Subject: Robotic hand kit for schools

Hello,

We supply science and technology kits to secondary schools. We want a robotic hand that pupils aged 12 and up build themselves, then use in coding and biology lessons. It should be the size of an adult's left hand, with five separately driven digits that bend where ours do, and stand on the box that holds its electronics. We expect to sell 4,000 kits a year.

The box may take up 180 x 120 mm of desk. The whole may stand 420 mm high and weigh 800 g. Each digit should shut within a second, and the hand should hold a 0.1 kg object about 40 mm across. Pupils will pick the unit up by the palm at any angle.

The drives run on 6 V, from batteries that any shop sells. A teacher must be able to change them without tools, and to stop everything with one action. Our lessons are written for an Uno R3 controller (68.6 x 53.3 mm), commanded by USB. The kit also includes a wireless EEG headband, which talks to the class computer. Stored gestures must work without a computer too.

Pupils have only a small cross-head screwdriver and scissors. Each kit will be taken apart and rebuilt about ten times. With the box shut, the class should still see the electronics at work. Use is indoors and dry, at 10 to 35 °C.

We expect a maker with moulding, machining, sheet cutting, printing and electronics assembly, and the usual suppliers of plastics, metal parts, fasteners and motors.

Regards

# The design

**What the hand has to do**

Five digits with human joints make 14 joints: three in each finger and two in the thumb. The useful load is small, 0.1 kg or 1 N. The harder demands are children's assembly, ten rebuilds and being carried by the palm. Held level, the box hangs from the wrist: 0.42 kg at 143 mm and 0.12 kg of forearm at 50 mm give 0.65 N m.

**Where the motors go**

A motor at each joint needs 14 of them. Even a 9 g micro servo has a case 22.8 x 12.2 x 22.7 mm, and a finger is about 16 mm deep. The palm is little better, at some 22 mm thick near the knuckles. Motors in the box would tie the lines to it, and the lid could not be lifted for new batteries.

So the servos sit in the forearm, as our muscles do, one for each digit. Five in one row do not suit a tapering arm. A servo arm reaches 16.1 mm and must clear the next hub of 3.5 mm radius, so the pitch is at least 19.6 mm and the row, with walls, 95 mm wide. I put two above three. The lower three stand on steps of 9, 4.5 and 9 mm, so overlapping arms pass with 3 mm between their faces.

**Joints without pins**

Pins and return springs would mean 28 tiny pieces for pupils to lose. One moulded TPU strip does both jobs. In the segments its round ends slide sideways into keyhole grooves, squeezed 0.1 mm on the radius, and the web snaps behind a 0.3 mm barb. No tool is needed.

The five base strips have a web 12 mm wide and 2 mm thick; the nine others are 11.5 x 1.5 mm. With 25 MPa for TPU of 90 Shore A and 7.4 mm of free web, a base strip gives 25 x 8 / 7.4 = 27 N mm per radian. At 70° it pushes back with 33 N mm and strains about 16%. Bevels on the segments and the palm meet to stop each joint.

**One line for each digit**

Push rods would need a pivot at every joint. A 0.5 mm nylon line needs only a smooth path. It is hitched round a bar in the tip, and both tails run over saddles of 1.6 mm radius, through the palm and an acetal guide plate, to one hole in the servo arm.

The hole is at 14.4 mm for three fingers, and at 12.4 mm for the thumb and little finger, which need less line. Half a turn draws nearly 2 x 14.4 = 28.8 mm; I estimate that shutting a finger takes about 25 mm.

At the base joint, 33 N mm over a lever of about 6 mm asks for 5.5 N. With friction I estimate up to 6.8 N in the line and 0.06 to 0.08 N m at the servo, which is rated at 0.09 and stalls at 0.18. Driving a shut finger on to 180° could pass the rating, so the controller's end points have to be trimmed for each digit; the model still sweeps all 180°.

**Palm and forearm shells**

Each is split into front and back on one seam, so that taking off the backs shows every line and knot. The finger hinges lie in half-round seats on that seam. Cheeks pinch the ends of the strips, which keeps the fingers in place while the back is off. The thumb slides into its own keyhole and curls across the palm.

A tongue 36 mm wide and 3 mm thick joins forearm to palm with three screws. The shell rims butt about 15 mm in front of it, so 0.65 N m becomes a 43 N pull, or 14 N a screw. Held the other way up, the rims bear at the seam, 7.5 mm behind the tongue's middle. If the rear covers take nothing, that makes 87 N, or 29 N a screw: 29 / (5 x 0.8) = 7 MPa on its spigot, which ABS bears.

The shells are ABS with 2.3 mm walls. Their 20 machine screws go into brass inserts, melted in before the kit is packed, because these shells are opened most often. The servos and box corners use 26 tapping screws in ABS.

**A box that opens by hand**

A moulded box would need large tools and hide the electronics, or be clear throughout. I use flat 3 mm sheet with tabs: acrylic for the front and lid, plywood for the rest. Eight identical corner brackets hold the walls.

The hand is screwed to the lid. Six lid tabs drop into notches and slide 6.5 mm under hooks, and one snap latch blocks the way back. It pulls off with about 15 N. The leads to the lid have enough spare length for the hand to be laid behind the box with everything plugged in.

**Power and control**

Four AA cells give 6 V for the servos. The controller needs 7 to 12 V at its input, so it has its own 9 V battery. A two-pole rocker switch cuts both.

A power board plugs onto the controller and carries five servo headers and an infrared receiver. A bought card remote is meant to call up gestures without a computer. The USB socket faces an opening in the back panel, and the headband reaches the hand through the computer. The five servo leads drop through a 40 x 18 mm window in the lid.

**Making 4,000 a year**

Fourteen segments a hand are 56,000 a year, which justifies moulds. Sharing one tip between three fingers and one link between two brings them down to 11. Each segment mould has two slides, and the cored rooms carry about half a degree of draft. The strips, shells, brackets, latch and guide plate are moulded too. The panels are cut by laser, since they are flat.

**Building and opening it**

Pupils slide each digit together, stick a pad on each finger's link and one in the palm, and thread the lines. The pads stay on in later rebuilds. The servos go on their board, then palm, board and lid onto the front of the forearm. The arms are set pointing up with the servos powered. Digits, guide plate and back palm follow, then the knots and the rear cover. The box is built separately and the lid closes it last.

**Check against the brief**

- Adult's left hand, five driven digits: met but for the width. From wrist to middle fingertip it is 96 + 45 + 31 + 28.5 = 200.5 mm, a large adult's. The palm is 58 + 48 = 106 mm wide, though, against some 98 mm for a large man, so its thumb side and the screw bosses there have to come in.
- Desk space: met. The box is about 160 x 107 mm over its screw heads. The thumb overhangs it.
- Height: met, 365 mm.
- Mass: met by estimate, 700 g without headband, remote and desk clamp.
- Shutting time: met by calculation. At most 150° at 600°/s is 0.25 s, and about double that at half the stall torque.
- Holding 0.1 kg: to be tested. I estimate 0.4 N from each of four fingers. With friction on both sides, 1 N needs a coefficient of 1 / (2 x 1.6) = 0.31, which a slippery object will not give. So soft rubber pads, 1 mm thick, are stuck in the palm and on the link of each finger, clear of the lines. The tips stay bare, since in a fist they come close to the thumb and the palm, and the test has to include a smooth object.
- Carrying by the palm: met by calculation. Besides the wrist, the lid screws see about 10 N, each hook under 2 N and the latch 4 N.
- 6 V drives, shop batteries, changing them without tools, one stop: met. On a USB cable the controller stays powered, but no servo moves.
- Uno R3, USB: met.
- Gestures without a computer: not shown. The receiver's lens faces the plywood right panel. It has to be turned to the clear front and tried with the remote.
- Electronics in view: met, through front and lid.
- Screwdriver and scissors: met. All 51 screws are cross-headed, and inserts and soldering come finished.
- Building from age 12: to be tested with pupils, knots included.
- Ten rebuilds: to be tested on the tapped ABS holes. The inserts are the safer part.
- Dry room, 10 to 35 °C: open at the cold end. TPU stiffens there, and 0.08 N m is already close to the servo's rated 0.09. The torque has to be measured at 10 °C, and the webs thinned if it passes the rating. There are no seals.

**Weak spots**

- The unit is tall and light. A push of about 0.7 x 9.81 x 52 / 365 = 1 N at the fingertips tips it forward, so a firm stand is missed. The bottom panel needs a ledge at one end for a hand-tightened desk clamp, within the 180 x 120 mm and packed up from the desk, which lies 2.5 mm below it. Once clamped, the unit no longer yields to a pupil's push. At the fingertips 20 N would put 20 x 0.187 = 3.7 N m on the wrist, nearly six times the load of carrying, and press its spigots with some 40 MPa, about all that ABS bears. Ledge, lid and wrist have to be worked out together for such a push.
- A line only pulls, so a finger cannot resist a load that pulls it shut.
- Line length is set by the knot alone. As little as 2.4 mm of draw is spare, so if pupils can't tie that closely, the servo arm needs an adjuster.
- The thumb crosses the path of the index and middle fingers, so gestures must move it while they are less than 40% shut.
- One stalled servo draws 0.6 A. Its resettable fuse holds 0.5 A and trips at 1 A, so it may not cut out. The servo then heats at 6 x 0.6 = 3.6 W in the closed forearm, so protection against a stall is missed. The power board needs a timed electronic cut-off for each servo. Its circuit has to be worked out, and its setting, between the current of a shut finger and that of a stall on weak cells, has to be found by test.

The model that follows has neither the clamp and its ledge nor the cut-offs. It can't be released to pupils before both are in. The narrower palm and the turned receiver are still to be drawn too.

design.py (build123d, millimetres) builds the pieces and their assembly, and ends with product, the parts list, where each made piece names the folder of its shop programs. Its other words: bodies: what moves as one, the first standing still; joins: how the copies of a body hold; joints: a tree, each at 0 in the pose drawn; holds_by: the pair that keeps a setting, or hand, or load; couples: gears, screws, belts and cables; cables: drawn only; order: each copy with the way it comes from, and how far; show: about six seconds of the product at work; beside: lies by the product; flexes: a piece that bends as the hinge; carries: the load of its use; yearly: how many are made in a year; spec: the ratings, loads, sizes and flows of such a product; turn: leaves its place by turning; drives: what moves each axis; tools: tool points with their payload. Part 1 of 2:

FILE: design.py
"""Five-finger tendon-driven teaching hand on its controller box."""

import functools
import math

from build123d import *


# ---------------------------------------------------------------- box
BOX_L, BOX_W, BOX_H, SHEET = 157, 104, 87, 3
LID_Z, FLOOR_Z, PLAY = BOX_H - 2 * SHEET, 2.5, 0.15  # undersides of the lid and the bottom; play at each side of a tab
IN_X, IN_Y, DECK = BOX_L / 2 - SHEET, BOX_W / 2 - SHEET, FLOOR_Z + SHEET
CORNER_TABS, CORNER_TAB = (22.5, 43.5, 64.5), 12
LONG_TABS, LONG_TAB, SHORT_TABS, SHORT_TAB = (-45.5, 0, 45.5), 32, (-24, 24), 22
LID_TABS, LID_TAB, LID_SLIDE = (-32, 18, 68), 6, 6.5
LATCH_X = LID_TABS[0] - (LID_TAB + LID_SLIDE + PLAY) / 2
LEAD_WINDOW, LEAD_WINDOW_Y = (40, 18), -3
BRACKET_LONG, BRACKET_WIDE, BRACKET_STEP, BRACKET_HOLE = 9, 6, 5.5, 3
BRACKET_LEVELS = (DECK, LID_Z - 2 * BRACKET_STEP)
LATCH_LEG, LATCH_DROP, LATCH_NUB, NUB_DROP, NUB_RAMP, CATCH_HOLE = 1.5, 13, 0.5, 10.5, 40, (7, 3)  # a nub on each leg snaps into a hole in the back panel
CLEAR_D, LID_HOLE_D, PILOT_D = 2.4, 2.6, 1.6  # for M2 screws and 2 mm tapping screws
INSERT_D = 3  # the hole for an M2 heat-set insert, 0.5 under its knurl
PANEL_R, HOOK_PLAY, HOOK_R = 1, 0.3, 1

# ---------------------------------------------------------------- forearm and palm
# The hand's own origin is the middle of the wrist, on the seam between the front and back shells.
FOREARM_H, SEAM_Y, WALL = 94, 5, 2.3
HAND = Pos(0, SEAM_Y, LID_Z + SHEET + FOREARM_H)
FRONT, BACK = -1, 1

# A row: height, left and right end of the seam, the corners (x, depth) of the front and of the back, and how far the corners are rounded.
FOREARM = [
    (-94, -48, 48, [(-47, 22), (-32, 31), (-11, 34), (11, 34), (32, 31), (47, 22)], [(-46, 16), (-29, 28), (0, 29), (29, 28), (46, 16)], 12),
    (-90, -48, 48, [(-47, 22), (-32, 31), (-11, 34), (11, 34), (32, 31), (47, 22)], [(-46, 16), (-29, 28), (0, 29), (29, 28), (46, 16)], 12),
    (-81, -46, 46, [(-45, 22), (-31, 31), (-11, 34), (11, 34), (31, 31), (45, 22)], [(-44, 16), (-28, 27), (0, 28), (28, 27), (44, 16)], 12),
    (-47, -38, 38, [(-37, 21), (-25, 29), (-9, 31), (9, 31), (25, 29), (37, 21)], [(-35, 13), (-23, 21), (0, 22), (23, 21), (35, 13)], 9),
    (-13, -29, 29, [(-28, 20), (-19, 27), (-7, 28), (7, 28), (19, 27), (28, 20)], [(-27, 10), (-19, 15), (0, 16), (19, 15), (27, 10)], 7),
    (0, -26, 26, [(-25, 20), (-17, 26), (-6, 27), (6, 27), (17, 26), (25, 20)], [(-24, 8), (-15, 14), (0, 15), (15, 14), (24, 8)], 6),
]
PALM = [
    FOREARM[-1],
    (8, -26, 26, [(-25, 20), (-17, 27), (-6, 28), (6, 28), (17, 27), (25, 20)], [(-24, 8), (-15, 14), (0, 15), (15, 14), (24, 8)], 6),
    (15, -29, 26, [(-28, 24), (-19, 30), (-6, 30), (5, 30), (16, 28), (25, 20)], [(-27, 8), (-16, 14), (0, 15), (15, 14), (24, 8)], 6),
    (23, -40, 27, [(-37, 30), (-16, 35), (-3, 33), (4, 32), (11, 32), (26, 25)], [(-38, 8), (-22, 14), (-2, 15), (16, 14), (25, 8)], 8),
    (32, -49, 33, [(-46, 37), (-16, 37), (-6, 25), (3, 23), (14, 33), (31, 29)], [(-47, 8), (-27, 14), (-4, 16), (17, 14), (31, 8)], 8),
    (42, -54, 36, [(-52, 41), (-26, 41), (-17, 18), (2, 16), (23, 33), (34, 30)], [(-52, 8), (-30, 14), (-5, 16), (19, 14), (34, 8)], 7),
    (52, -56, 39, [(-54, 43), (-29, 43), (-22, 14), (6, 13), (30, 32), (37, 30)], [(-54, 8), (-32, 14), (-5, 16), (21, 14), (37, 8)], 6),
    (60, -57, 42, [(-56, 30), (-31, 34), (-24, 13), (12, 13), (35, 31), (41, 29)], [(-55, 8), (-33, 14), (-5, 16), (22, 14), (40, 8)], 6),
    (68, -58, 45, [(-57, 13), (-35, 14), (-25, 13), (19, 13), (39, 31), (44, 29)], [(-56, 8), (-33, 14), (-5, 16), (23, 14), (43, 8)], 7),
    (77, -58, 47, [(-57, 12), (-40, 13), (-25, 13), (27, 13), (40, 18), (46, 17)], [(-56, 8), (-33, 14), (-5, 15), (24, 14), (45, 8)], 9),
    (87, -58, 48, [(-56, 12), (-40, 13), (-25, 13), (29, 13), (41, 13), (47, 11)], [(-56, 8), (-33, 12), (-5, 13), (24, 12), (47, 8)], 11),
    (95, -55, 48, [(-54, 11), (-40, 12), (-25, 12), (29, 12), (41, 11), (47, 9)], [(-53, 7), (-33, 10), (-5, 10), (24, 10), (47, 7)], 11),
    (100, -51, 48, [(-50, 7), (-38, 8), (-25, 8), (29, 8), (40, 7), (47, 5)], [(-49, 5), (-33, 6), (-5, 6), (24, 6), (47, 4)], 9),
    (101, -45, 43, [(-44, 2), (-36, 2), (-25, 2), (29, 2), (36, 2), (42, 2)], [(-44, 2), (-33, 2), (-5, 2), (24, 2), (42, 2)], 5),
]
KNUCKLE_FALL, FALL_FROM, FALL_TO = 0.11, 68, 98  # the knuckle line falls toward the little finger
# Screw bosses: x, z and how deep each is cored
BOSS_D, BACK_BOSS_D, SPIGOT_D, SPIGOT_H, HEAD_ROOM_D, GRIP, RIB = 6, 7.6, 5, 0.8, 4.6, 2.2, 1.3
PALM_BOSSES = [(21.3, 20, 22.5), (33.6, 52, 27), (41.5, 76, 15), (1.2, 84, 7.5), (-50.5, 95, 9), (-52, 82, 9.5), (-52, 61, 16), (-31, 22, 26)]
WRIST_BOSSES = [(-42, -86, 20), (42, -86, 20)]
BOARD_BOSSES = [(-35.2, -75, 19), (35.2, -75, 19), (-25.5, -38, 19), (25.5, -38, 19)]
TONGUE_BOSSES, TONGUE_Y, TONGUE_T, TONGUE_W, TONGUE_H = [(-12, 10, 16), (12, 10, 15.5), (0, 14, 17)], -9, 3, 36, 18.5
SHELF_W, GUSSETS, GUSSET_T, GUSSET_H = 41, (-16, -6, 6, 16), 2, 11  # the tongue's shelf
FLANGE_T, LID_SCREWS = 3.1, [(0, -27), (-41, -8), (41, -8)]
COVER_TABS = [(-50, 35.6), (-8, 24.9)]  # z and reach of the tabs that locate the back wrist
COVER_LIP_W, COVER_LIP_Y, COVER_LIP_T, COVER_LIP_H = 14, 12.1, 1.4, 2  # the back wrist's lip, which lies under the back palm
COVER_PIVOT_Y, COVER_RELIEF, COVER_SWING = 15, 1.4, 40  # the back wrist swings in about its top edge
PALM_RIBS = [(61, -5, -60), (42, -10, -20), (34, -14, -20), (26, -17, -20)]  # z, top, left end
PLATE_Z, PLATE_T, PLATE_W, PLATE_FRONT, PLATE_BACK, GUIDE_Y, GUIDE_PITCH, GUIDE_D = 4.5, 2, 45, -5.4, 10.5, 8.4, 6, 1.8  # the wire plate
SILL_Z = 3.3

# ---------------------------------------------------------------- servos: 9 g micro servo, SG90 size
SERVO_L, SERVO_W, SERVO_BELOW, SERVO_ABOVE, SERVO_OFF = 22.8, 12.2, 18.4, 4.3, 5.5  # heights from the upper face of the ears; the shaft is off centre
EAR_L, EAR_T, EAR_PITCH, GEAR_TOP, SPLINE_D, SPLINE_TOP = 32.2, 2.5, 28, 8.3, 4.8, 11.5
ARM_TOP, ARM_T, ARM_HOLES, ARM_HOLE_D, SWEEP = 13.1, 1.5, (14.4, 12.4, 10.4, 8.4, 6.4), 1.2, 180
ARM_RECESS, ARM_HEAD_H, SPLINE_TAP = 0.8, 0.6, 5  # the screw's head lies under the arm's face, where the line passes
BOARD_Y, BOARD_T, UPPER_X, UPPER_Z, LOWER_X, LOWER_Z = -5, 2.4, 10, -27, 23, -74
EAR_HOLE_D, EAR_BOSS_D, EAR_BOSS_H = 2.2, 4.2, 6.2
BOARD_OUTLINE = [(33, -89), (33, -81), (41, -80), (24, -13.5)]
# A servo: x and z of its shaft, the height of its step, and the side through which its arm swings.
SERVOS = {"thumb": (-LOWER_X, LOWER_Z, 9, 1), "index": (-UPPER_X, UPPER_Z, 0, -1), "middle": (0, LOWER_Z, 4.5, 1), "ring": (UPPER_X, UPPER_Z, 0, 1), "little": (LOWER_X, LOWER_Z, 9, -1)}
KNOT_AT = {digit: ARM_HOLES[digit in ("thumb", "little")] for digit in SERVOS}  # both tails of a line go through one hole; the thumb and the little finger need less line

# ---------------------------------------------------------------- boards and supply
TAPE, TAPE_Y, TAPE_PAD = (134, 38, 1.5), 15, (50, 25, 1.5)  # a strip across the floor, and a pad under the front of the controller
BASE_FLOOR, BASE_POSTS, BASE_RIM = 1, 1.8, 1.2  # the controller's base keeps its pin tails off the tape
SHELF = DECK + TAPE[2]
UNO_Z = SHELF + BASE_FLOOR + BASE_POSTS
PITCH, PCB_T, SOCKET_H, SPACER_H, PIN, PIN_H = 2.54, 1.6, 8.5, 2.5, 0.64, 6
UNO_AT, UNO_L, UNO_W, USB_X, USB_PORT = (-13.3, 5.7), 68.6, 53.3, 11.4, (13, 12)  # Uno R3 outline, USB type B
UNO_ROWS = [(-24.13, -2.54, 8), (-24.13, -22.86, 6), (24.13, -20.32, 8), (24.13, 4.06, 10)]  # Uno R3 headers: x, middle, ways
SHIELD_BACK, SHIELD_R = 19, 3
UNO_HOLES, UNO_HOLE_D = [(-24.1, 20.3), (24.1, 19.1), (-19, -31.8), (8.9, -31.8)], 3.2
SHIELD = Pos(*UNO_AT, UNO_Z + PCB_T + SOCKET_H + SPACER_H)
HEADERS = [(17.8, -10 - 5 * k) for k in range(5)]
DIP_AT, DIP_ROWS, INLET_AT, INLET_PITCH, STRIP_AT, STRIP_WAYS = (-14, -23), 7.62, (14, 1), 2.5, (0, -2.3), 8  # the inlet is a JST XH, 4 ways
PLUG_H, INLET_H, RECEIVER_LEGS = 14, 7, 15
HOLDER_AT, HOLDER, CELL_X, CELL_Z, CELL_L, CELL_D = (-59, 10), (31, 58, 32), 7.9, 7.6, 50.3, 14.3  # AA cells, IEC LR6
BATTERY_AT, BATTERY, SNAP_T = (52, 1), (26.5, 44.5, 17.5), 6  # 6LR61
BARREL_AT, BARREL_D, BARREL_L = (-26.5, -40), 10, 27  # 5.5 x 2.1 barrel
SWITCH_AT, SWITCH_HOLE, SWITCH_DEEP, SLEEVE_L, ROCK = (64, -20), (13, 19.2), 12, 13, 20  # KCD1 cutout

REMOTE, REMOTE_AT, KEY_D, KEY_PITCH = (86, 40, 6.5), (55, 82), 8, (10.5, 12)

# ---------------------------------------------------------------- headband: x and y of its middle line, thickness, width
BAND = [(0, -82, 9, 17), (37, -72, 9, 17), (64, -48, 10, 16), (75, 1, 9, 16), (70, 34, 6, 19), (46, 69, 5, 21), (25, 93, 5, 22), (11, 94, 5, 21), (5, 96, 4, 16), (4, 96.4, 2, 4)]
BAND_AT = Pos(88.9, -57.7, 54.2) * Rot(30.4, 28.7, -47.8)

# ---------------------------------------------------------------- digits
# A joint's origin is the middle of its hinge: x across, z along the strip, -y the way it closes.
LARGE = dict(width=12, web=2, bulb=5, reach=6, gap=3, below=44, above=27)  # below, above: the bevels that meet when it is shut
SMALL = dict(width=11.5, web=1.5, bulb=4.6, reach=5.5, gap=2.6, below=28, above=33)
ROOTS = {"thumb": LARGE | dict(below=20, above=46), "little": LARGE | dict(below=35, above=36)}
SQUEEZE, THUMB_SQUEEZE = 0.1, 0.2  # grip on the radius of a hinge's round end; the thumb's seat in the palm has less face to grip with
CRADLE_X, CHEEK_H = 3.4, 2.2  # the ribs under a finger's hinge, and how far the cheeks at its ends stand over the seam
SHOULDER_Y, SHOULDER_R = 12.4, 4  # the knuckles' bevels are rounded into the flat of the palm
LEAD_IN, EDGE, KNEE, GAP_HALF = 0.4, 0.6, 3, 18  # chamfers, rim radius, radius at the foot of a bevel, half the width of a joint's cut
NECK, END_PLAY, BARB = 0.45, 0.2, 0.3  # room beside a hinge's web, room at its ends, and the barb that it snaps behind
LINE_D, LINE_SLOT, SLOT_GAP, SADDLE_R, CEILING = 0.5, 2, 1.6, 1.6, 3.8  # the line leaves a segment through a slot, over a round saddle
EYE_H, EYE_R, BAR_H = 2.2, 1.2, 3.6  # the eye in a tip, and the bar under it
# Finger, thumb: how far before the hinge the saddle lies; the height of the bar in the tip, and the floor of the groove before it
SADDLE_OFF, BAR_TOP, BAR_OFF = (4.9, 8), (10.5, 12), (8.8, 12.2)
ROOT_OFF, ROOT_HOLE, RIM_R = (5.2, 8), (2.4, 4.8), 1.25  # finger, thumb: how far before the hinge the line enters the palm, and the hole; its rim is round through the wall
CORE_DRAFT, BLADE_T, CHANNEL_BACK, LIP = 0.6, 1.8, 2.8, 1.1
# For each segment: the channel's width and its reach toward the pad, at its mouth and at its end
FINGER_CORES = [(12.6, 7.8, 11.6, 7.5), (11.6, 7.8, 10.6, 7.5), (11.4, 7.8, 5, 4.9)]
THUMB_CORES = [(15.6, 9.8, 14.6, 9.5), (15.8, 10.6, 11.6, 7.2)]
FINGER_PITCH, FINGER_STEP, INDEX_X, INDEX_Z, NOTCH_W, THUMB_NOTCH_W = 22.5, 2, -32.5, 98, 19, 22.6
LITTLE_SPLAY = 3
THUMB_AT, THUMB_DIP, THUMB_OUT = (-49.5, -29, 57.5), 24, 11


def knuckle(k, splay=0):
    return Pos(INDEX_X + k * FINGER_PITCH, 0, INDEX_Z - k * FINGER_STEP) * Rot(0, splay, 0)


# A digit: its base joint, then for each segment its length and its angle to the hinge below and to the hinge above.
SHARED_LINK, SHARED_TIP = (28, 10, 6), (28.5, 4, None)  # one shape serves two fingers, and one three
DIGITS = {
    "thumb": (Pos(THUMB_AT) * Rot(0, -THUMB_OUT, 0) * Rot(0, 0, 90) * Rot(0, -THUMB_DIP, 0), [(33, 0, 0), (32.5, 0, None)]),
    "index": (knuckle(0), [(41.5, 14, 9), SHARED_LINK, SHARED_TIP]),
    "middle": (knuckle(1), [(45, 15, 11), (31, 10, 1), SHARED_TIP]),
    "ring": (knuckle(2), [(44, 10, 12), SHARED_LINK, SHARED_TIP]),
    "little": (knuckle(3, LITTLE_SPLAY), [(35.5, 10, 14), (26, 13, 0), (25.5, 0, None)]),
}
FINGERS = list(DIGITS)[1:]
# A segment's rows: share of its length, width, depth to the back, depth to the pad.
FINGER_ROWS = [
    [(-0.1, 17.4, 5.9, 9.2), (0.5, 18.2, 6.3, 10), (1.1, 16.1, 5.4, 9.4)],
    [(-0.15, 15.5, 5.2, 9.2), (0.5, 16.4, 5.8, 9.8), (1.15, 15, 5, 9.2)],
    [(-0.15, 15, 5, 9.2), (0.15, 15.5, 5.4, 9.8), (0.45, 15.5, 5.2, 10.2), (0.72, 14, 4.2, 8.8), (0.9, 11, 2.8, 6.6), (0.99, 6, 1, 4.2), (1, 1.5, -0.8, 2.2)],
]
THUMB_ROWS = [
    [(-0.1, 20, 5.2, 11), (0.5, 21.4, 5.8, 12.2), (1.1, 20, 5.2, 11.2)],
    [(-0.1, 19.5, 5.2, 12.2), (0.25, 20.3, 5.6, 13.6), (0.6, 19.3, 4.8, 13), (0.85, 17, 3.2, 10.5), (0.98, 15, 1.2, 7), (1, 12, -0.4, 5)],
]
ROUND, THUMB_CREASE = 0.26, 0.12
# Soft pads for the grip: their thickness, the size and place (x, z) of the palm's, the size of a finger's and the share of its link at which it lies
GRIP_PAD_T, PALM_PAD, PALM_PAD_AT, FINGER_PAD, FINGER_PAD_AT = 1, (18, 18), (-6, 69.5), (8, 6.5), 0.57
LOW, HIGH = (Align.CENTER, Align.CENTER, Align.MIN), (Align.CENTER, Align.CENTER, Align.MAX)


def tan(degrees):
    return math.tan(math.radians(degrees))


def eased(rows, per=3):
    """Rows at short steps on a smooth curve that starts and ends on the first and last row and is led by the others."""
    rows = [[2 * a - b for a, b in zip(*rows[:2])], *rows, [2 * a - b for a, b in zip(*rows[:-3:-1])]]
    spots = [(k, i / per) for k in range(len(rows) - 3) for i in range(per)] + [(len(rows) - 4, 1)]
    return [[((1 - t) ** 3 * a + (3 * t**3 - 6 * t * t + 4) * b + (3 * t * (1 + t - t * t) + 1) * c + t**3 * d) / 6 for a, b, c, d in zip(*rows[k : k + 4])] for k, t in spots]


def rounded(points, reaches):
    """The poles of a line from the first point to the last that rounds each corner between them over its reach."""
    poles = [points[0]]
    for k, (a, b, c, reach) in enumerate(zip(points, points[1:], points[2:], reaches)):
        back = (a - b).normalized() * min(reach, (a - b).length * (0.8 if k == 0 else 0.42))
        on = (c - b).normalized() * min(reach, (c - b).length * (0.8 if k == len(points) - 3 else 0.42))
        poles += [b + back, b + back * 0.45, b + on * 0.45, b + on]
    return poles + [points[-1]]


def curve(poles):
    return Edge.make_bspline(poles, [0] * 3 + list(range(len(poles) - 2)) + [len(poles) - 3] * 3, 3)


def inward(net, wall, heights):
    """The poles of the face that lies one wall inside a net of poles, at those heights."""
    columns = []
    for j in range(len(net[0])):
        moved = []
        for i, row in enumerate(net):
            across = row[min(j + 1, len(row) - 1)] - row[max(j - 1, 0)]
            along = net[min(i + 1, len(net) - 1)][j] - net[max(i - 1, 0)][j]
            point = row[j] + across.cross(along).normalized() * wall
            if not moved or point.Z > moved[-1].Z + 0.2:
                moved.append(point)
        spans = [next((pair for pair in zip(moved, moved[1:]) if pair[1].Z >= z), moved[-2:]) for z in heights]
        columns.append([a + (b - a) * ((z - a.Z) / (b.Z - a.Z)) for z, (a, b) in zip(heights, spans)])
    rows = [list(row) for row in zip(*columns)]
    for row in rows:
        row[1:-1] = [(a + b * 2 + c) / 4 for a, b, c in zip(row, row[1:], row[2:])]
        for order, way in ((range(1, len(row) // 2), 1), (range(len(row) - 2, len(row) // 2, -1), -1)):
            for j in order:
                least = row[j - way].X + way * (0.05 + abs(row[j].Y - row[j - way].Y) * tan(1.5))
                row[j] = Vector(max(row[j].X, least) if way > 0 else min(row[j].X, least), row[j].Y, row[j].Z)
        row[0], row[-1] = (Vector(p.X, -1, p.Z) for p in (row[0], row[-1]))
    return rows


@functools.cache
def skin(part, side, wall=0):
    """The front or back half of the forearm or palm; with a wall, the room inside it, which runs past the seam and the open ends."""
    rows = {"forearm": FOREARM, "palm": PALM}[part]
    rows = eased([(z, x0, 0, *(v for corner in (front if side == FRONT else back) for v in corner), x1, 0, reach) for z, x0, x1, front, back, reach in rows])
    net = [rounded([Vector(x, depth, z) for x, depth in zip(xy[::2], xy[1::2])], [reach] * len(xy)) for z, *xy, reach in rows]
    if wall:
        low, high = rows[0][0] - 1, rows[-1][0] + (1 if part == "forearm" else -wall - 1)
        net = inward(net, wall, [low + (high - low) * k / (len(rows) - 1) for k in range(len(rows))])
    sections = []
    for row in net:
        t = min(max((row[0].Z - FALL_FROM) / (FALL_TO - FALL_FROM), 0), 1)
        fall = t * t * (3 - 2 * t)
        poles = [Vector(p.X, side * p.Y, p.Z - fall * (KNUCKLE_FALL * p.X + tan(2) * p.Y)) for p in row]
        sections.append(Wire([curve(poles), Edge.make_line(poles[-1], poles[0])]))
    return Solid.make_loft(sections)


def limb(rows, length, crease):
    """A segment's skin: crowned at the back, flat at the sides, round at the pad. crease: the share of its width over which the edges of its back are rounded."""
    sections = []
    for share, width, back, pad in eased(rows, 3 if len(rows) > 3 else 1):
        deep, z = back + pad, share * length
        side = [(0.49 * width, back - 0.06 * deep), (0.505 * width, back - 0.68 * deep), (0.25 * width, 0.04 * deep - pad)]
        corners = [Vector(x, y, z) for x, y in [(0, back), *((-x, y) for x, y in side), (0, -pad), *side[::-1]]]
        reaches = [width * (crease if k in (1, 7) else ROUND) for k in range(8)]
        poles = rounded([*corners[-2:], *corners, *corners[:2]], [reaches[-1], *reaches, reaches[0]])[5:-5]
        sections.append(Wire([Edge.make_bspline(poles, range(len(poles) + 1), 3, periodic=True)]))
    return Solid.make_loft(sections)


def joint_gap(hinge, way, shoulder=False):
    """What a joint takes off the piece above it (way 1) or below it (-1): a flat behind the hinge, a bevel before it."""
    flat, bevel = hinge["gap"] / 2, tan(hinge["above" if way > 0 else "below"])
    foot = [(-SHOULDER_Y, SHOULDER_Y * bevel), (-SHOULDER_Y - 1, SHOULDER_Y * bevel + 5)] if shoulder else []
    with BuildPart() as gap:
        with BuildSketch(Plane.YZ):
            Polygon(*[(y, way * z) for y, z in [(16, -14), (16, flat), (-flat / bevel, flat), *foot, (-26, 26 * bevel), (-26, -14)]][::way], align=None)
            fillet(vertices().sort_by_distance((0, 0))[0], KNEE)
            if shoulder:
                fillet(vertices().sort_by_distance((-SHOULDER_Y, way * SHOULDER_Y * bevel))[0], SHOULDER_R)
        extrude(amount=GAP_HALF, both=True)
    return gap.part


def frames(digit):
    """Where each joint and each segment of a digit stands."""
    joint, out = HAND * DIGITS[digit][0], []
    for length, lower, upper in DIGITS[digit][1]:
        out.append((joint, joint * Rot(lower, 0, 0)))
        joint = out[-1][1] * Pos(0, 0, length) * Rot(upper or 0, 0, 0)
    return out


def of(digit, sizes):
    """The finger's or the thumb's size of a pair."""
    return sizes[digit == "thumb"]


def hinge_of(digit, k):
    return SMALL if k else ROOTS.get(digit, LARGE)


def joints_of(digit, k):
    """The joints at the ends of a segment, in its own frame: place, hinge, the side of the joint that it lies on, the side to which its groove opens."""
    (length, lower, upper), side = DIGITS[digit][1][k], of(digit, (1, -1))
    ends = [(Rot(-lower, 0, 0), hinge_of(digit, k), 1, -side)]
    return ends if upper is None else ends + [(Pos(0, 0, length) * Rot(upper, 0, 0), SMALL, -1, side)]


def bulb_at(place, hinge, way, _):
    return (place * Pos(0, 0, way * hinge["reach"])).position


def seat(joint, more=0):
    """The blind round seat for one end of a hinge, a little tight at its bottom and flared at its open side."""
    _, hinge, _, side = joint
    r, half = hinge["bulb"] / 2 - SQUEEZE + more, hinge["width"] / 2
    with BuildPart() as room:
        with BuildSketch():
            outline = [(-half - more, 0), (GAP_HALF, 0), (GAP_HALF, r + LEAD_IN + 0.3), (half + 2, r + LEAD_IN + 0.1), (half + 0.6, r + (2 * half + 0.6) * tan(CORE_DRAFT)), (-half - more, r)]
            Polygon(*[(side * x, y) for x, y in outline][::side], align=None)
        revolve(axis=Axis.X)
    return Pos(bulb_at(*joint)) * room.part


def neck(joint, more=0):
    """The slot for a hinge's web. In the wall at the open side it is set back, and leaves a barb that the web bends round and snaps behind."""
    place, hinge, way, side = joint
    half, web, bulb = hinge["width"] / 2 + END_PLAY + more, hinge["web"] / 2, bulb_at(*joint)
    point = lambda y, z: tuple((place * Pos(0, y, way * z)).position)[1:]
    back = max(point(web + NECK, hinge["reach"] - hinge["bulb"] / 2)[0], bulb.Y + BLADE_T / 2 + 0.2) + more
    with BuildPart() as room:
        for start, run, pad in ((-half, 2 * half, web + NECK + more), (0, side * GAP_HALF, web - BARB + more)):
            with BuildSketch(Plane.YZ.offset(start)):
                Polygon(*[point(-pad, 0), (back, place.position.Z), (back, bulb.Z), point(-pad, hinge["reach"] - 0.5)][::way], align=None)
            extrude(amount=run, dir=(1, 0, 0))
    return room.part


def blade(digit, k, end):
    """The flat cored room behind the seat at one end of a segment. It is centred on the seat and as wide as the hinge"""
    length, ends = DIGITS[digit][1][k][0], joints_of(digit, k)
    place, hinge, way, _ = ends[end]
    bulb, wide = bulb_at(*ends[end]), hinge["width"] + 2 * END_PLAY
    deep = length / 2 - 0.8 if len(ends) == 2 else length - 5
    with BuildPart() as room:
        for z, narrower in ((0, 0), (hinge["reach"] + hinge["bulb"] / 2, 0), (deep, 0.6 if len(ends) == 2 else of(digit, (4, 0.6)))):
            with BuildSketch(Plane.XY.offset(place.position.Z + way * z)):
                with Locations((0, bulb.Y)):
                    Rectangle(wide - narrower, BLADE_T + 2 * (hinge["reach"] - z) * tan(CORE_DRAFT))
        loft(ruled=True)
    return room.part


def channel(digit, k, more=0):
    """The cored room in the pad of a segment, through which the line runs"""
    length, ends = DIGITS[digit][1][k][0], joints_of(digit, k)
    wide, pad, top_wide, top_pad = of(digit, (FINGER_CORES, THUMB_CORES))[k]
    back = max(CHANNEL_BACK, ends[0][1]["bulb"] / 2 + LIP - bulb_at(*ends[0]).Y)
    with BuildPart() as room:
        for z, w, near, far in ((-1, wide, back, pad), (length - 3.6, top_wide, back + 0.35, top_pad)):
            with BuildSketch(Plane.XY.offset(z)):
                Polygon(*[(x * (w / 2 + more), more - near - y * (far - near + 2 * more)) for x, y in ((0.85, 0), (-0.85, 0), (-1, 0.2), (-0.7, 0.7), (-0.2, 1), (0.2, 1), (0.7, 0.7), (1, 0.2))], align=None)
        loft(ruled=True)
        if len(ends) == 2:
            add(Pos(0, 0, more - CEILING) * ends[1][0] * joint_gap(SMALL, -1), mode=Mode.SUBTRACT)
    return room.part


def saddle(digit, k):
    """The middle (y, z) of the saddle under a segment's upper bevel, and the bevel's slope."""
    length, _, upper = DIGITS[digit][1][k]
    y, slope = -of(digit, SADDLE_OFF) - SADDLE_R, SMALL["below"] + upper
    return y, length + y * tan(slope) - (SADDLE_R - 0.1) / math.cos(math.radians(slope)), slope


def line_slot(digit, k):
    """The line bears only on the saddle, however far the joint is bent."""
    y, z, slope = saddle(digit, k)
    back, crest = y + SADDLE_R + SLOT_GAP, y - SADDLE_R * math.sin(math.radians(slope))
    with BuildPart() as room:
        with BuildSketch(Plane.YZ):
            Polygon((back, z - 4), (back, z + 8), (crest, z + 8), (crest, z), (y + 0.3, z), (y + 0.3, z - 4), align=None)
            with Locations((y, z)):
                Circle(SADDLE_R, mode=Mode.SUBTRACT)
        extrude(amount=LINE_SLOT / 2, both=True)
        fillet(edges().filter_by(Axis.Z).group_by(Axis.Y)[-1], 0.4 * LINE_SLOT)
    return room.part


def eye(digit, more=0, reach=16):
    """In a tip the doubled line is hitched round a bar, and both tails leave it on the inside. The bar lies sunk in the pad and in the bevel, so that nothing pinches the hitch."""
    top, floor = of(digit, BAR_TOP), -of(digit, BAR_OFF)
    with BuildPart() as room:
        with BuildSketch(Plane.YZ):
            bar = [(floor + 3.6, top - BAR_H + more), (floor + more, top - BAR_H + more), (floor + more, top - more), (floor + 3.6, top - more)]
            Polygon((-reach, 3), (floor + 3.6, 3), *bar, (floor + 3.6, top + EYE_H + more), (-reach, top + EYE_H + more), align=None)
            fillet([vertices().sort_by_distance(corner)[0] for corner in bar[1:3]], EYE_R - more)
        extrude(amount=LINE_SLOT / 2 + more, both=True)
        fillet(edges().filter_by(Axis.Y).group_by(Axis.Z)[-1], 0.4 * LINE_SLOT)
    return room.part


@functools.cache
def segment(digit, k):
    length, ends = DIGITS[digit][1][k][0], joints_of(digit, k)
    with BuildPart() as part:
        add(limb(of(digit, (FINGER_ROWS, THUMB_ROWS))[k], length, of(digit, (ROUND, THUMB_CREASE))))
        for place, hinge, way, _ in ends:
            add(place * joint_gap(hinge, way), mode=Mode.SUBTRACT)
        rims = faces().sort_by(SortBy.AREA)[-1].edges().filter_by(lambda e: e.bounding_box().size.Z < length / 2)
        fillet([e for e in rims if len(ends) == 2 or digit == "thumb" or e.center().Z < length / 2], EDGE)
        for end, joint in enumerate(ends):
            for room in (seat(joint), neck(joint), blade(digit, k, end)):
                add(room, mode=Mode.SUBTRACT)
        add(channel(digit, k), mode=Mode.SUBTRACT)
        add(line_slot(digit, k) if len(ends) == 2 else eye(digit), mode=Mode.SUBTRACT)
    return part.part


def make_thumb_base():
    return segment("thumb", 0)


def make_thumb_tip():
    return segment("thumb", 1)


def make_index_base():
    return segment("index", 0)


def make_index_link():
    return segment("index", 1)


def make_index_tip():
    return segment("index", 2)


def make_middle_base():
    return segment("middle", 0)


def make_middle_link():
    return segment("middle", 1)


def make_middle_tip():
    return make_index_tip()


def make_ring_base():
    return segment("ring", 0)


def make_ring_link():
    return make_index_link()


def make_ring_tip():
    return make_index_tip()


def make_little_base():
    return segment("little", 0)


def make_little_link():
    return segment("little", 1)


def make_little_tip():
    return segment("little", 2)


def strip(hinge):
    with BuildPart() as part:
        with BuildSketch(Plane.YZ):
            Rectangle(hinge["web"], 2 * hinge["reach"])
            with Locations((0, -hinge["reach"]), (0, hinge["reach"])):
                Circle(hinge["bulb"] / 2)
        extrude(amount=hinge["width"] / 2, both=True)
        chamfer(faces().filter_by(Axis.X).edges(), LEAD_IN)
    return part.part


def make_large_hinge():
    return strip(LARGE)


def make_small_hinge():
    return strip(SMALL)


def grip_pad(body, wide, long):
    """A soft pad, bent to the front of the body that it is stuck on."""
    with BuildPart() as part:
        with Locations((0, -20, 0)):
            Box(wide, 40, long)
        add(Pos(0, -GRIP_PAD_T, 0) * body, mode=Mode.INTERSECT)
        add(body, mode=Mode.SUBTRACT)
    return part.part


def make_palm_pad():
    x, z = PALM_PAD_AT
    return grip_pad(Pos(-x, 0, -z) * skin("palm", FRONT), *PALM_PAD)


def make_finger_pad():
    length = SHARED_LINK[0]
    return grip_pad(Pos(0, 0, -FINGER_PAD_AT * length) * limb(FINGER_ROWS[1], length, ROUND), *FINGER_PAD)


def pad_place(finger):
    return frames(finger)[1][1] * Pos(0, 0, FINGER_PAD_AT * DIGITS[finger][1][1][0])


# ================================================================ palm and forearm
def across(y):
    """The plane at that depth, with the hand's x and z as its axes; it faces the front."""
    return Plane.XZ.offset(-y)


def rib(x0, x1, z0, z1, top, side, deep=45):
    """A drafted block that runs from its top into the shell on that side."""
    more = deep * tan(CORE_DRAFT)
    with BuildPart() as part:
        for y, grow in ((top, 0), (top + side * deep, more)):
            with BuildSketch(across(y)):
                with Locations(((x0 + x1) / 2, (z0 + z1) / 2)):
                    Rectangle(x1 - x0 + 2 * grow, z1 - z0 + 2 * grow)
        loft(ruled=True)
    return part.part


def posts(spots, d, top, side, deep=45):
    """Drafted round posts that run from their top into the shell on that side."""
    return [Pos(x, top, z) * Rot(-90 * side, 0, 0) * Solid.make_cone(d / 2, d / 2 + deep * tan(CORE_DRAFT), deep) for x, z, _ in spots]


def with_insert_seats(shell, spots, top, facing=BACK):
    """Gives each boss a spigot that pilots the mating piece, a hole for its insert and a cored hole under it."""
    with BuildPart() as part:
        add(shell)
        for x, z, cored in spots:
            with Locations(Pos(x, top, z) * Rot(-90 * facing, 0, 0)):
                Cone(SPIGOT_D / 2, SPIGOT_D / 2 - 0.15, SPIGOT_H, align=LOW)
        for x, z, cored in spots:
            with Locations(Pos(x, top + facing * SPIGOT_H, z) * Rot(-90 * facing, 0, 0)):
                Cone(INSERT_D / 2 - 4.8 * tan(CORE_DRAFT), INSERT_D / 2, 4.8, align=HIGH, mode=Mode.SUBTRACT)
                Cone(1.4 - cored * tan(CORE_DRAFT), 1.4, cored + SPIGOT_H, align=HIGH, mode=Mode.SUBTRACT)
    return part.part


def nests(spots, y):
    """What a piece loses where it is screwed onto bosses whose tops lie at y: a recess for each spigot and a hole for each screw."""
    with BuildPart() as part:
        with BuildSketch(across(y)):
            with Locations(*[(x, z) for x, z, _ in spots]):
                Circle(SPIGOT_D / 2 + 0.2)
        extrude(amount=-SPIGOT_H)
        with BuildSketch(across(y)):
            with Locations(*[(x, z) for x, z, _ in spots]):
                Circle(CLEAR_D / 2)
        extrude(amount=-4)
    return part.part


def counterbores(spots, more=0):
    return posts(spots, HEAD_ROOM_D + 2 * more, SPIGOT_H + GRIP - more, BACK, 30)


def root_gap(digit, more=0):
    return Pos(0, more * tan(hinge_of(digit, 0)["below"] / 2), -more) * joint_gap(hinge_of(digit, 0), -1, digit not in ROOTS and not more)


def notches(side, more=0):
    """The rooms in which the digits turn; more: grown by so much into the palm."""
    half, low = NOTCH_W / 2 + more, -LARGE["gap"] / 2 - more
    notch = rib(-half, half, low if side == BACK else -40, 30, -2 * side, side, 27)
    if side == BACK:
        return [DIGITS[finger][0] * notch for finger in FINGERS]
    return [DIGITS[finger][0] * (notch & root_gap(finger, more)) for finger in FINGERS] + [DIGITS["thumb"][0] * Pos(THUMB_NOTCH_W / 2 + more - GAP_HALF, 0, 0) * root_gap("thumb", more)]


def cradles(side):
    """Two ribs under each finger's hinge."""
    return [DIGITS[finger][0] * rib(x - RIB / 2, x + RIB / 2, -10, -3, -2 * side, side, 20) for finger in FINGERS for x in (-CRADLE_X, CRADLE_X)]


def cheeks():
    """Two walls pinch the ends of each finger's hinge, and keep the finger in its seat while the back palm is off"""
    near, reach = LARGE["width"] / 2 - SQUEEZE, LARGE["reach"]
    under_back = rib(-NOTCH_W, NOTCH_W, 1.8 - reach, 0, -0.3, BACK, 5)
    walls = [rib(*sorted((x * near, x * (near + RIB))), -reach - 2.6, -3.2, CHEEK_H, FRONT, 14) - under_back for x in (-1, 1)]
    return [DIGITS[finger][0] * (wall - root_gap(finger, WALL / 2)) for finger in FINGERS for wall in walls]


def hinge_seats():
    """Half of each finger's keyhole lies in the front palm and half in the back."""
    with BuildPart() as seat:
        with BuildSketch(Plane.YZ):
            with Locations((0, -LARGE["reach"])):
                Circle(LARGE["bulb"] / 2 - SQUEEZE)
            with Locations((-NECK / 2, 0)):
                Rectangle(LARGE["web"] + NECK, 2 * LARGE["reach"])
        extrude(amount=LARGE["width"] / 2 + PLAY, both=True)
    return [DIGITS[finger][0] * seat.part for finger in FINGERS]


def thumb_keyhole():
    """The slot and the mouth of the thumb's keyhole, both open to the front."""
    end, reach, r = LARGE["width"] / 2, LARGE["reach"], LARGE["bulb"] / 2
    with BuildPart() as slot:
        for x, web in ((end, LARGE["web"] + NECK), (end - 30, LARGE["web"] + NECK + 0.7)):
            with BuildSketch(Plane.YZ.offset(x)):
                with Locations((-NECK / 2, 0)):
                    Rectangle(web, 2 * (reach + r - THUMB_SQUEEZE + 0.05))
        loft(ruled=True)
    with BuildPart() as mouth:
        for run in (0, 15):
            with BuildSketch(Plane.YZ.offset(-end - 1.5 - run)):
                with Locations((0, -reach + (run * tan(THUMB_DIP + 1) + 0.3) / 2)):
                    SlotCenterToCenter(run * tan(THUMB_DIP + 1) + 0.3, 2 * r + 0.4 + run * 0.03, rotation=90)
        loft(ruled=True)
    return [DIGITS["thumb"][0] * slot.part, DIGITS["thumb"][0] * mouth.part]


def thumb_bearer():
    """Inside the mound: lips over the round end of the thumb's hinge, and a rib under it"""
    with BuildPart() as lips:
        with BuildSketch(Plane.YZ.offset(LARGE["width"] / 2 + 2)):
            Polygon((-3.4, -5.3), (3.4, -5.3), (4.4, -3), (-4.4, -3), align=None)
        extrude(amount=-30)
    with BuildPart() as under:
        with BuildSketch(Plane.XZ):
            Polygon((6, -7.5), (-30, -7.5), (-30, -9), (-1, -23), align=None)
        extrude(amount=2, both=True)
    joint = DIGITS["thumb"][0]
    web = joint * Rot(0, THUMB_DIP, 0) * Rot(0, 0, -90) * rib(-RIB / 2, RIB / 2, -17, 5, 9, FRONT, 35)
    return [joint * lips.part, (joint * under.part) & web]


def hole_place(digit):
    """Where a digit's line goes into the palm: in the middle of the wall, with z square to it."""
    off, slope = of(digit, ROOT_OFF), hinge_of(digit, 0)["below"]
    return DIGITS[digit][0] * Pos(0, -off, -off * tan(slope)) * Rot(slope, 0, 0) * Pos(0, 0, -WALL / 2)


def line_hole(digit):
    ring, high = of(digit, ROOT_HOLE) / 2 + RIM_R, RIM_R - 0.05
    with BuildPart() as room:
        with BuildSketch(Plane.XZ):
            Rectangle(ring, 2 * high, align=(Align.MIN, Align.CENTER))
            with Locations((ring, 0)):
                Circle(RIM_R, mode=Mode.SUBTRACT)
        revolve(axis=Axis.Z)
    return hole_place(digit) * room.part


@functools.cache
def make_front_palm():
    with BuildPart() as room:
        add(skin("palm", FRONT, WALL))
        add(notches(FRONT, WALL), mode=Mode.SUBTRACT)
        add(posts(PALM_BOSSES, BOSS_D, 2, FRONT) + posts(TONGUE_BOSSES, BOSS_D, TONGUE_Y, FRONT), mode=Mode.SUBTRACT)
        add([rib(left, 50, z - RIB / 2, z + RIB / 2, top, FRONT) for z, top, left in PALM_RIBS], mode=Mode.SUBTRACT)
        add(cradles(FRONT) + thumb_bearer(), mode=Mode.SUBTRACT)
        # A web through each of the tongue's bosses ties it to a cross rib above and below
        add([rib(x - RIB / 2, x + RIB / 2, SILL_Z, PALM_RIBS[-1][0], TONGUE_Y - 1, FRONT) for x, *_ in TONGUE_BOSSES], mode=Mode.SUBTRACT)
        add(rib(-30, 30, SILL_Z - 1, SILL_Z + 0.5, TONGUE_Y - 0.5, FRONT), mode=Mode.SUBTRACT)
        for x in (-1, 1):  # slots and stops for the wire plate
            low, high = sorted((x * (PLATE_W / 2 - 3.5), x * 30))
            add([rib(low, high, z, z + RIB, 2, FRONT) for z in (PLATE_Z - 0.25 - RIB, PLATE_Z + PLATE_T + 0.25)], mode=Mode.SUBTRACT)
            add(rib(low, high, PLATE_Z - 1, PLATE_Z + PLATE_T + 1, PLATE_FRONT - PLAY, FRONT) & rib(x * (PLATE_W / 2 - 2.5) - 0.6, x * (PLATE_W / 2 - 2.5) + 0.6, 0, 12, PLATE_FRONT - PLAY, FRONT), mode=Mode.SUBTRACT)
    with BuildPart() as shell:
        add(skin("palm", FRONT))
        add(notches(FRONT), mode=Mode.SUBTRACT)
        add(room.part, mode=Mode.SUBTRACT)
        add(hinge_seats() + [line_hole(digit) for digit in DIGITS], mode=Mode.SUBTRACT)
        add(cheeks())
        with Locations(DIGITS["thumb"][0] * Pos(0, 0, -LARGE["reach"]) * Rot(0, 90, 0)):
            Cylinder(LARGE["bulb"] / 2 - THUMB_SQUEEZE, LARGE["width"] + 4.4, mode=Mode.SUBTRACT)
        for cut in thumb_keyhole():
            add(cut, mode=Mode.SUBTRACT)
    return with_insert_seats(with_insert_seats(shell.part, PALM_BOSSES, 0), TONGUE_BOSSES, TONGUE_Y)


@functools.cache
def make_back_palm():
    with BuildPart() as room:
        add(skin("palm", BACK, WALL))
        add(notches(BACK, WALL), mode=Mode.SUBTRACT)
        add(posts(PALM_BOSSES, BACK_BOSS_D, -2, BACK) + cradles(BACK), mode=Mode.SUBTRACT)
        add([rib(x - RIB / 2, x + RIB / 2, PLATE_Z - 2, PLATE_Z + PLATE_T + 2, PLATE_BACK + 2 * PLAY, BACK) for x in (-10, 10)], mode=Mode.SUBTRACT)  # they shut the wire plate in
    with BuildPart() as shell:
        add(skin("palm", BACK))
        add(notches(BACK), mode=Mode.SUBTRACT)
        add(room.part, mode=Mode.SUBTRACT)
        add(hinge_seats() + counterbores(PALM_BOSSES), mode=Mode.SUBTRACT)
        add(nests(PALM_BOSSES, 0), mode=Mode.SUBTRACT)
    return shell.part


@functools.cache
def make_front_wrist():
    with BuildPart() as flange:  # for the screws through the lid
        with BuildSketch(Plane.YZ):
            Polygon((2, -FOREARM_H - 2), (2, FLANGE_T - FOREARM_H), (-40, FLANGE_T - FOREARM_H + 42 * tan(CORE_DRAFT)), (-40, -FOREARM_H - 2), align=None)
        extrude(amount=55, both=True)
        with BuildSketch(Plane.XY.offset(-FOREARM_H - 3)):
            Polygon((-37, 4), (-35, -17), (-22, -22), (22, -22), (35, -17), (37, 4), align=None)
        extrude(amount=10, mode=Mode.SUBTRACT)
    with BuildPart() as slope:  # draft on top of the shelf, inside the palm's rim
        with BuildSketch(Plane.YZ):
            Polygon((TONGUE_Y - 15, 0), (TONGUE_Y, 0), (TONGUE_Y, 0.5), align=None)
        extrude(amount=SHELF_W / 2, both=True)
        with BuildSketch():
            half = [(SHELF_W / 2, 0), (SHELF_W / 2, TONGUE_Y - 9), (10, TONGUE_Y - 15)]
            Polygon(*[(-x, y) for x, y in half], *half[::-1], align=None)
        extrude(amount=1, mode=Mode.INTERSECT)
    with BuildPart() as room:
        add(skin("forearm", FRONT, WALL))
        add(flange.part, mode=Mode.SUBTRACT)
        add(posts(WRIST_BOSSES, BOSS_D, 2, FRONT) + posts(BOARD_BOSSES, BOSS_D, BOARD_Y, FRONT), mode=Mode.SUBTRACT)
        # The tongue's shelf runs from wall to wall and stands on gussets
        add(rib(-SHELF_W / 2, SHELF_W / 2, -WALL, 2, TONGUE_Y + TONGUE_T, FRONT), mode=Mode.SUBTRACT)
        add(rib(-35, 35, -WALL - 0.9, -0.6, TONGUE_Y + TONGUE_T + 0.5, FRONT), mode=Mode.SUBTRACT)
        add([rib(x - GUSSET_T / 2, x + GUSSET_T / 2, -GUSSET_H, -1, TONGUE_Y + TONGUE_T - 1, FRONT) for x in GUSSETS], mode=Mode.SUBTRACT)
        add(rib(-35, 35, -GUSSET_H - RIB, 0.2 - GUSSET_H, TONGUE_Y + TONGUE_T - 0.5, FRONT), mode=Mode.SUBTRACT)
    with BuildPart() as shell:
        add(skin("forearm", FRONT))
        add(room.part, mode=Mode.SUBTRACT)
        with BuildSketch(across(TONGUE_Y)):  # the tongue that carries the palm, flared at its foot
            half = [(SHELF_W / 2, 0), (SHELF_W / 2, 0.5), (TONGUE_W / 2, 2.2), (TONGUE_W / 2, TONGUE_H - 6), (4, TONGUE_H)]
            Polygon(*half, *[(-x, z) for x, z in half[::-1]], align=None)
        extrude(amount=-TONGUE_T)
        add(slope.part)
        add(nests(TONGUE_BOSSES, TONGUE_Y), mode=Mode.SUBTRACT)
        with Locations(*[(x, y, -FOREARM_H) for x, y in LID_SCREWS]):
            Cylinder(INSERT_D / 2, FLANGE_T + 0.6, align=LOW, mode=Mode.SUBTRACT)
    return with_insert_seats(with_insert_seats(shell.part, WRIST_BOSSES, 0), BOARD_BOSSES, BOARD_Y)


def cover_relief():
    with BuildPart() as part:
        with BuildSketch(Plane.YZ):
            Polygon(*[(y * COVER_PIVOT_Y, z * COVER_RELIEF - FOREARM_H) for y, z in ((-1, 2), (-1, -1), (2, -1))], align=None)
        extrude(amount=60, both=True)
    return part.part


@functools.cache
def make_back_wrist():
    tabs = [(side, z, reach) for z, reach in COVER_TABS for side in (-1, 1)]
    with BuildPart() as room:
        add(skin("forearm", BACK, WALL))
        add(posts(WRIST_BOSSES, BACK_BOSS_D, -2, BACK), mode=Mode.SUBTRACT)
        add([rib(*sorted((side * (reach - 2.6), side * (reach + 5))), z - RIB / 2, z + RIB / 2, -2, BACK) for side, z, reach in tabs], mode=Mode.SUBTRACT)
    with BuildPart() as shell:
        add(skin("forearm", BACK))
        add(room.part, mode=Mode.SUBTRACT)
        for side, z, reach in tabs:
            with BuildSketch(Plane.XY.offset(z)):
                Polygon(*[(side * x, y) for x, y in ((reach - 2.5, 0), (reach - 2.4, -2), (reach - 0.7, -2), (reach, -1), (reach, 0))][::side], align=None)
            extrude(amount=RIB / 2 - 0.05, both=True)
        with BuildSketch(Plane.YZ):
            inner, top = COVER_LIP_Y - COVER_LIP_T, COVER_LIP_H
            Polygon((inner, top), (inner, -1.5), (COVER_LIP_Y + 1.6, -6), (COVER_LIP_Y + 1.6, 0), (COVER_LIP_Y, 0), (COVER_LIP_Y, top - 0.6), (COVER_LIP_Y - LEAD_IN, top), align=None)
        extrude(amount=COVER_LIP_W / 2, both=True)
        add(cover_relief(), mode=Mode.SUBTRACT)
        add(counterbores(WRIST_BOSSES), mode=Mode.SUBTRACT)
        add(nests(WRIST_BOSSES, 0), mode=Mode.SUBTRACT)
    return shell.part


def make_wire_plate():
    half = PLATE_W / 2
    with BuildPart() as part:
        with BuildSketch():
            Polygon((-half, PLATE_FRONT), (half, PLATE_FRONT), (half, 1), (half - 8.7, PLATE_BACK), (8.7 - half, PLATE_BACK), (-half, 1), align=None)
            fillet(vertices(), 1)
            with Locations((0, GUIDE_Y)), GridLocations(GUIDE_PITCH, 0, len(DIGITS), 1):
                Circle(GUIDE_D / 2, mode=Mode.SUBTRACT)
        extrude(amount=PLATE_T)
        fillet(edges().filter_by(GeomType.CIRCLE).filter_by(lambda e: e.is_closed), 0.5)
    return part.part


def servo_place(digit):
    """In the hand's frame: on the shaft, level with the ears; z along the shaft, x toward the far end of the case."""
    x, z, step, _ = SERVOS[digit]
    return Location(Plane((x, BOARD_Y + step, z), x_dir=(0, 0, 1 if z == LOWER_Z else -1), z_dir=(0, 1, 0)))


def ear_places():
    return [servo_place(digit) * Pos(SERVO_OFF + end * EAR_PITCH / 2, 0, 0) for digit in SERVOS for end in (-1, 1)]


def steps(wall):
    """The raised steps of the lower servos: their rooms, grown by wall."""
    solids = []
    for x, z, step, _ in SERVOS.values():
        if step:
            wide, long, top = SERVO_W / 2 + 0.5 + wall, EAR_L / 2 + 0.5 + wall, BOARD_Y + step + wall * BOARD_T / 1.8
            solids.append(rib(x - wide, x + wide, z + SERVO_OFF - long, z + SERVO_OFF + long, top, FRONT, top - BOARD_Y))
    return solids


@functools.cache
def make_servo_board():
    with BuildPart() as part:
        with BuildSketch(across(BOARD_Y)):
            Polygon(*BOARD_OUTLINE, *[(-x, z) for x, z in BOARD_OUTLINE[::-1]], align=None)
            fillet(vertices().group_by(Axis.Y)[-1], 8)
        extrude(amount=-BOARD_T)
        add(steps(1.8))
        add(steps(0), mode=Mode.SUBTRACT)
        for digit in SERVOS:
            with BuildSketch(Plane(servo_place(digit) * Pos(SERVO_OFF, 0, 0))):
                Rectangle(SERVO_L + 0.4, SERVO_W + 0.4)
            extrude(amount=BOARD_T, mode=Mode.SUBTRACT)
        with Locations(*ear_places()):
            with Locations((0, 0, BOARD_T / 2)):
                Cone(EAR_BOSS_D / 2 + 0.1, EAR_BOSS_D / 2, EAR_BOSS_H - BOARD_T / 2, align=LOW)
            Cone(PILOT_D / 2 + 0.04, PILOT_D / 2 - 0.04, EAR_BOSS_H, align=LOW, mode=Mode.SUBTRACT)
            Cone(PILOT_D / 2 + LEAD_IN, PILOT_D / 2, LEAD_IN, align=LOW, mode=Mode.SUBTRACT)
        add(nests(BOARD_BOSSES, BOARD_Y), mode=Mode.SUBTRACT)
    return part.part


# ================================================================ box
def bracket_places():
    """A bracket is the same in every corner, turned about the upright; its lower screw comes through one wall and its upper screw through the other."""
    corners = [(-IN_X, -IN_Y, 0), (IN_X, -IN_Y, 90), (IN_X, IN_Y, 180), (-IN_X, IN_Y, 270)]
    return [Pos(x, y, z) * Rot(0, 0, turn) for z in BRACKET_LEVELS for x, y, turn in corners]


def bracket_screws():
    lower, upper = Pos(-SHEET, BRACKET_HOLE, BRACKET_HOLE) * Rot(0, -90, 0), Pos(BRACKET_HOLE, -SHEET, 2 * BRACKET_STEP - BRACKET_HOLE) * Rot(90, 0, 0)
    return [place * screw for place in bracket_places() for screw in (lower, upper)]


def screw_holes(axis, side):
    """The screw holes of the wall that looks that way, in the wall's own plane."""
    spots = [tuple(screw.position) for screw in bracket_screws()]
    return [(p[1 - axis], p[2]) for p in spots if abs(p[axis] - side * (BOX_L, BOX_W)[axis] / 2) < 0.01]


def long_wall(side):
    with BuildPart() as part:
        with BuildSketch():
            RectangleRounded(BOX_L, BOX_H, PANEL_R, align=(Align.CENTER, Align.MIN))
            with Locations(*[(x * BOX_L / 2, z) for x in (-1, 1) for z in CORNER_TABS]):
                Rectangle(2 * SHEET, CORNER_TAB + 2 * PLAY, mode=Mode.SUBTRACT)
            with Locations(*[(x, FLOOR_Z + SHEET / 2 + PLAY) for x in LONG_TABS]):
                Rectangle(LONG_TAB + 2 * PLAY, SHEET + 2 * PLAY, mode=Mode.SUBTRACT)
            for x in LID_TABS:  # a lid tab drops into the notch and slides under the hook
                left, right, roof = x - LID_TAB / 2 - LID_SLIDE - PLAY, x + LID_TAB / 2 + HOOK_R / 2, LID_Z + SHEET + HOOK_PLAY
                hook = x - LID_TAB / 2
                Polygon((left, LID_Z), (right, LID_Z), (right, roof), (hook + LEAD_IN, roof), (hook, roof + LEAD_IN), (hook, BOX_H - 1), (hook + 1, BOX_H), (left - 1, BOX_H), (left, BOX_H - 1), align=None, mode=Mode.SUBTRACT)
                fillet(vertices().sort_by_distance((right, roof))[0], HOOK_R)
            with Locations(*screw_holes(1, side)):
                Circle(CLEAR_D / 2, mode=Mode.SUBTRACT)
            if side == BACK:
                with Locations((UNO_AT[0] + USB_X, UNO_Z + PCB_T + 5.5)):
                    Rectangle(*USB_PORT, mode=Mode.SUBTRACT)
                with Locations((LATCH_X, LID_Z - NUB_DROP)):
                    Rectangle(*CATCH_HOLE, mode=Mode.SUBTRACT)
        extrude(amount=SHEET)
    return part.part


def make_front_panel():
    return long_wall(FRONT)


def make_back_panel():
    return long_wall(BACK)

def end_wall(side, height):
    with BuildPart() as part:
        with BuildSketch():
            Rectangle(2 * IN_Y, height, align=(Align.CENTER, Align.MIN))
            with Locations(*[(0, z) for z in CORNER_TABS]):
                Rectangle(BOX_W, CORNER_TAB)
            with Locations(*[(y, FLOOR_Z + SHEET / 2 + PLAY) for y in SHORT_TABS]):
                Rectangle(SHORT_TAB + 2 * PLAY, SHEET + 2 * PLAY, mode=Mode.SUBTRACT)
            with Locations(*screw_holes(0, side)):
                Circle(CLEAR_D / 2, mode=Mode.SUBTRACT)
        extrude(amount=SHEET)
    return part.part


def make_left_panel():
    return end_wall(-1, LID_Z)


def make_right_panel():
    return end_wall(1, BOX_H)


def make_bottom_panel():
    with BuildPart() as part:
        with BuildSketch():
            Rectangle(2 * IN_X, 2 * IN_Y)
            with Locations(*[(x, 0) for x in LONG_TABS]):
                Rectangle(LONG_TAB, BOX_W)
            with Locations(*[(0, y) for y in SHORT_TABS]):
                Rectangle(BOX_L, SHORT_TAB)
            chamfer(vertices().filter_by(lambda v: abs(v.X) > IN_X + 1 or abs(v.Y) > IN_Y + 1), LEAD_IN)
        extrude(amount=SHEET)
    return part.part


def make_lid():
    with BuildPart() as part:
        with BuildSketch():
            with Locations((-SHEET / 2, 0)):
                Rectangle(BOX_L - SHEET, 2 * (IN_Y - PLAY))
            with Locations(*[(x, 0) for x in LID_TABS]):
                Rectangle(LID_TAB, BOX_W)
            with Locations((LATCH_X, IN_Y)):  # room for the latch's inner leg
                Rectangle(LID_SLIDE + PLAY, 2 * (LATCH_LEG + 0.3), mode=Mode.SUBTRACT)
            with Locations((0, LEAD_WINDOW_Y)):
                RectangleRounded(*LEAD_WINDOW, 2, mode=Mode.SUBTRACT)
            with Locations(SWITCH_AT):
                Rectangle(*SWITCH_HOLE, mode=Mode.SUBTRACT)
            with Locations(*[(x, y + SEAM_Y) for x, y in LID_SCREWS]):
                Circle(LID_HOLE_D / 2, mode=Mode.SUBTRACT)
        extrude(amount=SHEET)
    return part.part


def make_bracket():
    with BuildPart() as part:
        for size, way in (((BRACKET_LONG, BRACKET_WIDE), -1), ((BRACKET_WIDE, BRACKET_LONG), 1)):
            with BuildSketch(Plane.XY.offset(BRACKET_STEP)):
                Rectangle(*size, align=Align.MIN)
                fillet(vertices().sort_by_distance((0, 0))[1:], 1)
            extrude(amount=way * BRACKET_STEP, taper=CORE_DRAFT)
        with Locations(Pos(0, BRACKET_HOLE, BRACKET_HOLE) * Rot(0, 90, 0), Pos(BRACKET_HOLE, 0, 2 * BRACKET_STEP - BRACKET_HOLE) * Rot(-90, 0, 0)):
            Cylinder(PILOT_D / 2, BRACKET_LONG - 1.6, align=LOW, mode=Mode.SUBTRACT)
            Cone(PILOT_D / 2 + LEAD_IN, PILOT_D / 2, LEAD_IN, align=LOW, mode=Mode.SUBTRACT)
    return part.part


def make_latch():
    """It fills a notch of the back panel behind a lid tab; the nubs of its springy legs snap into the panel, and about 15 N pulls it off."""
    half, crown = SHEET / 2, BOX_H - LID_Z
    with BuildPart() as part:
        with BuildSketch(Plane.YZ):
            with Locations((0, (crown - LATCH_DROP) / 2)):
                RectangleRounded(SHEET + 2 * LATCH_LEG, crown + LATCH_DROP, 0.6)
            catch = CATCH_HOLE[1] / 2 - NUB_DROP  # the nub's upper ramp meets the upper edge of the hole
            crest = catch - LATCH_NUB / tan(NUB_RAMP)
            jaw = [(half + 0.5, -LATCH_DROP), (half + 0.1, catch - CATCH_HOLE[1]), (half - LATCH_NUB, crest - 0.8), (half - LATCH_NUB, crest), (half + 0.1, catch + 0.1 / tan(NUB_RAMP)), (half + 0.1, 0)]
            Polygon(*jaw, *[(-y, z) for y, z in jaw[::-1]], align=None, mode=Mode.SUBTRACT)
            with Locations((0, crown / 2)):
                RectangleRounded(SHEET, crown - 2 * LATCH_LEG, 0.6, mode=Mode.SUBTRACT)
        extrude(amount=LID_SLIDE / 2 - PLAY, both=True)
    return part.part


# ================================================================ power board
def row(at, ways, pitch=PITCH, along=(0, 1)):
    return [(at[0] + along[0] * pitch * (k - (ways - 1) / 2), at[1] + along[1] * pitch * (k - (ways - 1) / 2)) for k in range(ways)]


def dip_pins(at):
    return [p for x in (-DIP_ROWS / 2, DIP_ROWS / 2) for p in row((at[0] + x, at[1]), 6)]


def make_power_board():
    with BuildPart() as part:
        with BuildSketch():
            with Locations((0, (SHIELD_BACK - UNO_L / 2) / 2)):
                RectangleRounded(UNO_W, SHIELD_BACK + UNO_L / 2, SHIELD_R)
            with Locations(*[p for x, y, ways in UNO_ROWS for p in row((x, y), ways)], *[p for at in HEADERS for p in row(at, 3, along=(1, 0))], *row(STRIP_AT, STRIP_WAYS)):
                Circle(0.5, mode=Mode.SUBTRACT)
            with Locations(*row(INLET_AT, 4, INLET_PITCH)):
                Circle(0.475, mode=Mode.SUBTRACT)
            with Locations(*dip_pins(DIP_AT)):
                Circle(0.4, mode=Mode.SUBTRACT)
        extrude(amount=PCB_T)
    return part.part


# ================================================================ bought parts
def pan_screw(d, length, head_d, head_h, point, cross=1):
    with BuildPart() as part:
        with BuildSketch(Plane.XZ):
            Polygon((0, -length), (d / 2 - point[0], -length), (d / 2, point[1] - length), (d / 2, 0), (head_d / 2, 0), (head_d / 2, head_h / 2), (head_d * 0.32, head_h), (0, head_h), align=None)
        revolve(axis=Axis.Z)
        with Locations(Pos(0, 0, head_h), Pos(0, 0, head_h) * Rot(0, 0, 90)):
            Box(cross * d, 0.4, 1.6, mode=Mode.SUBTRACT)
    return part.part


def make_screw():
    return pan_screw(2, 6, 4, 1.6, (0.25, 0.25))


def make_tapping_screw():
    return pan_screw(2, 8, 3.8, 1.66, (0.8, 1.6))
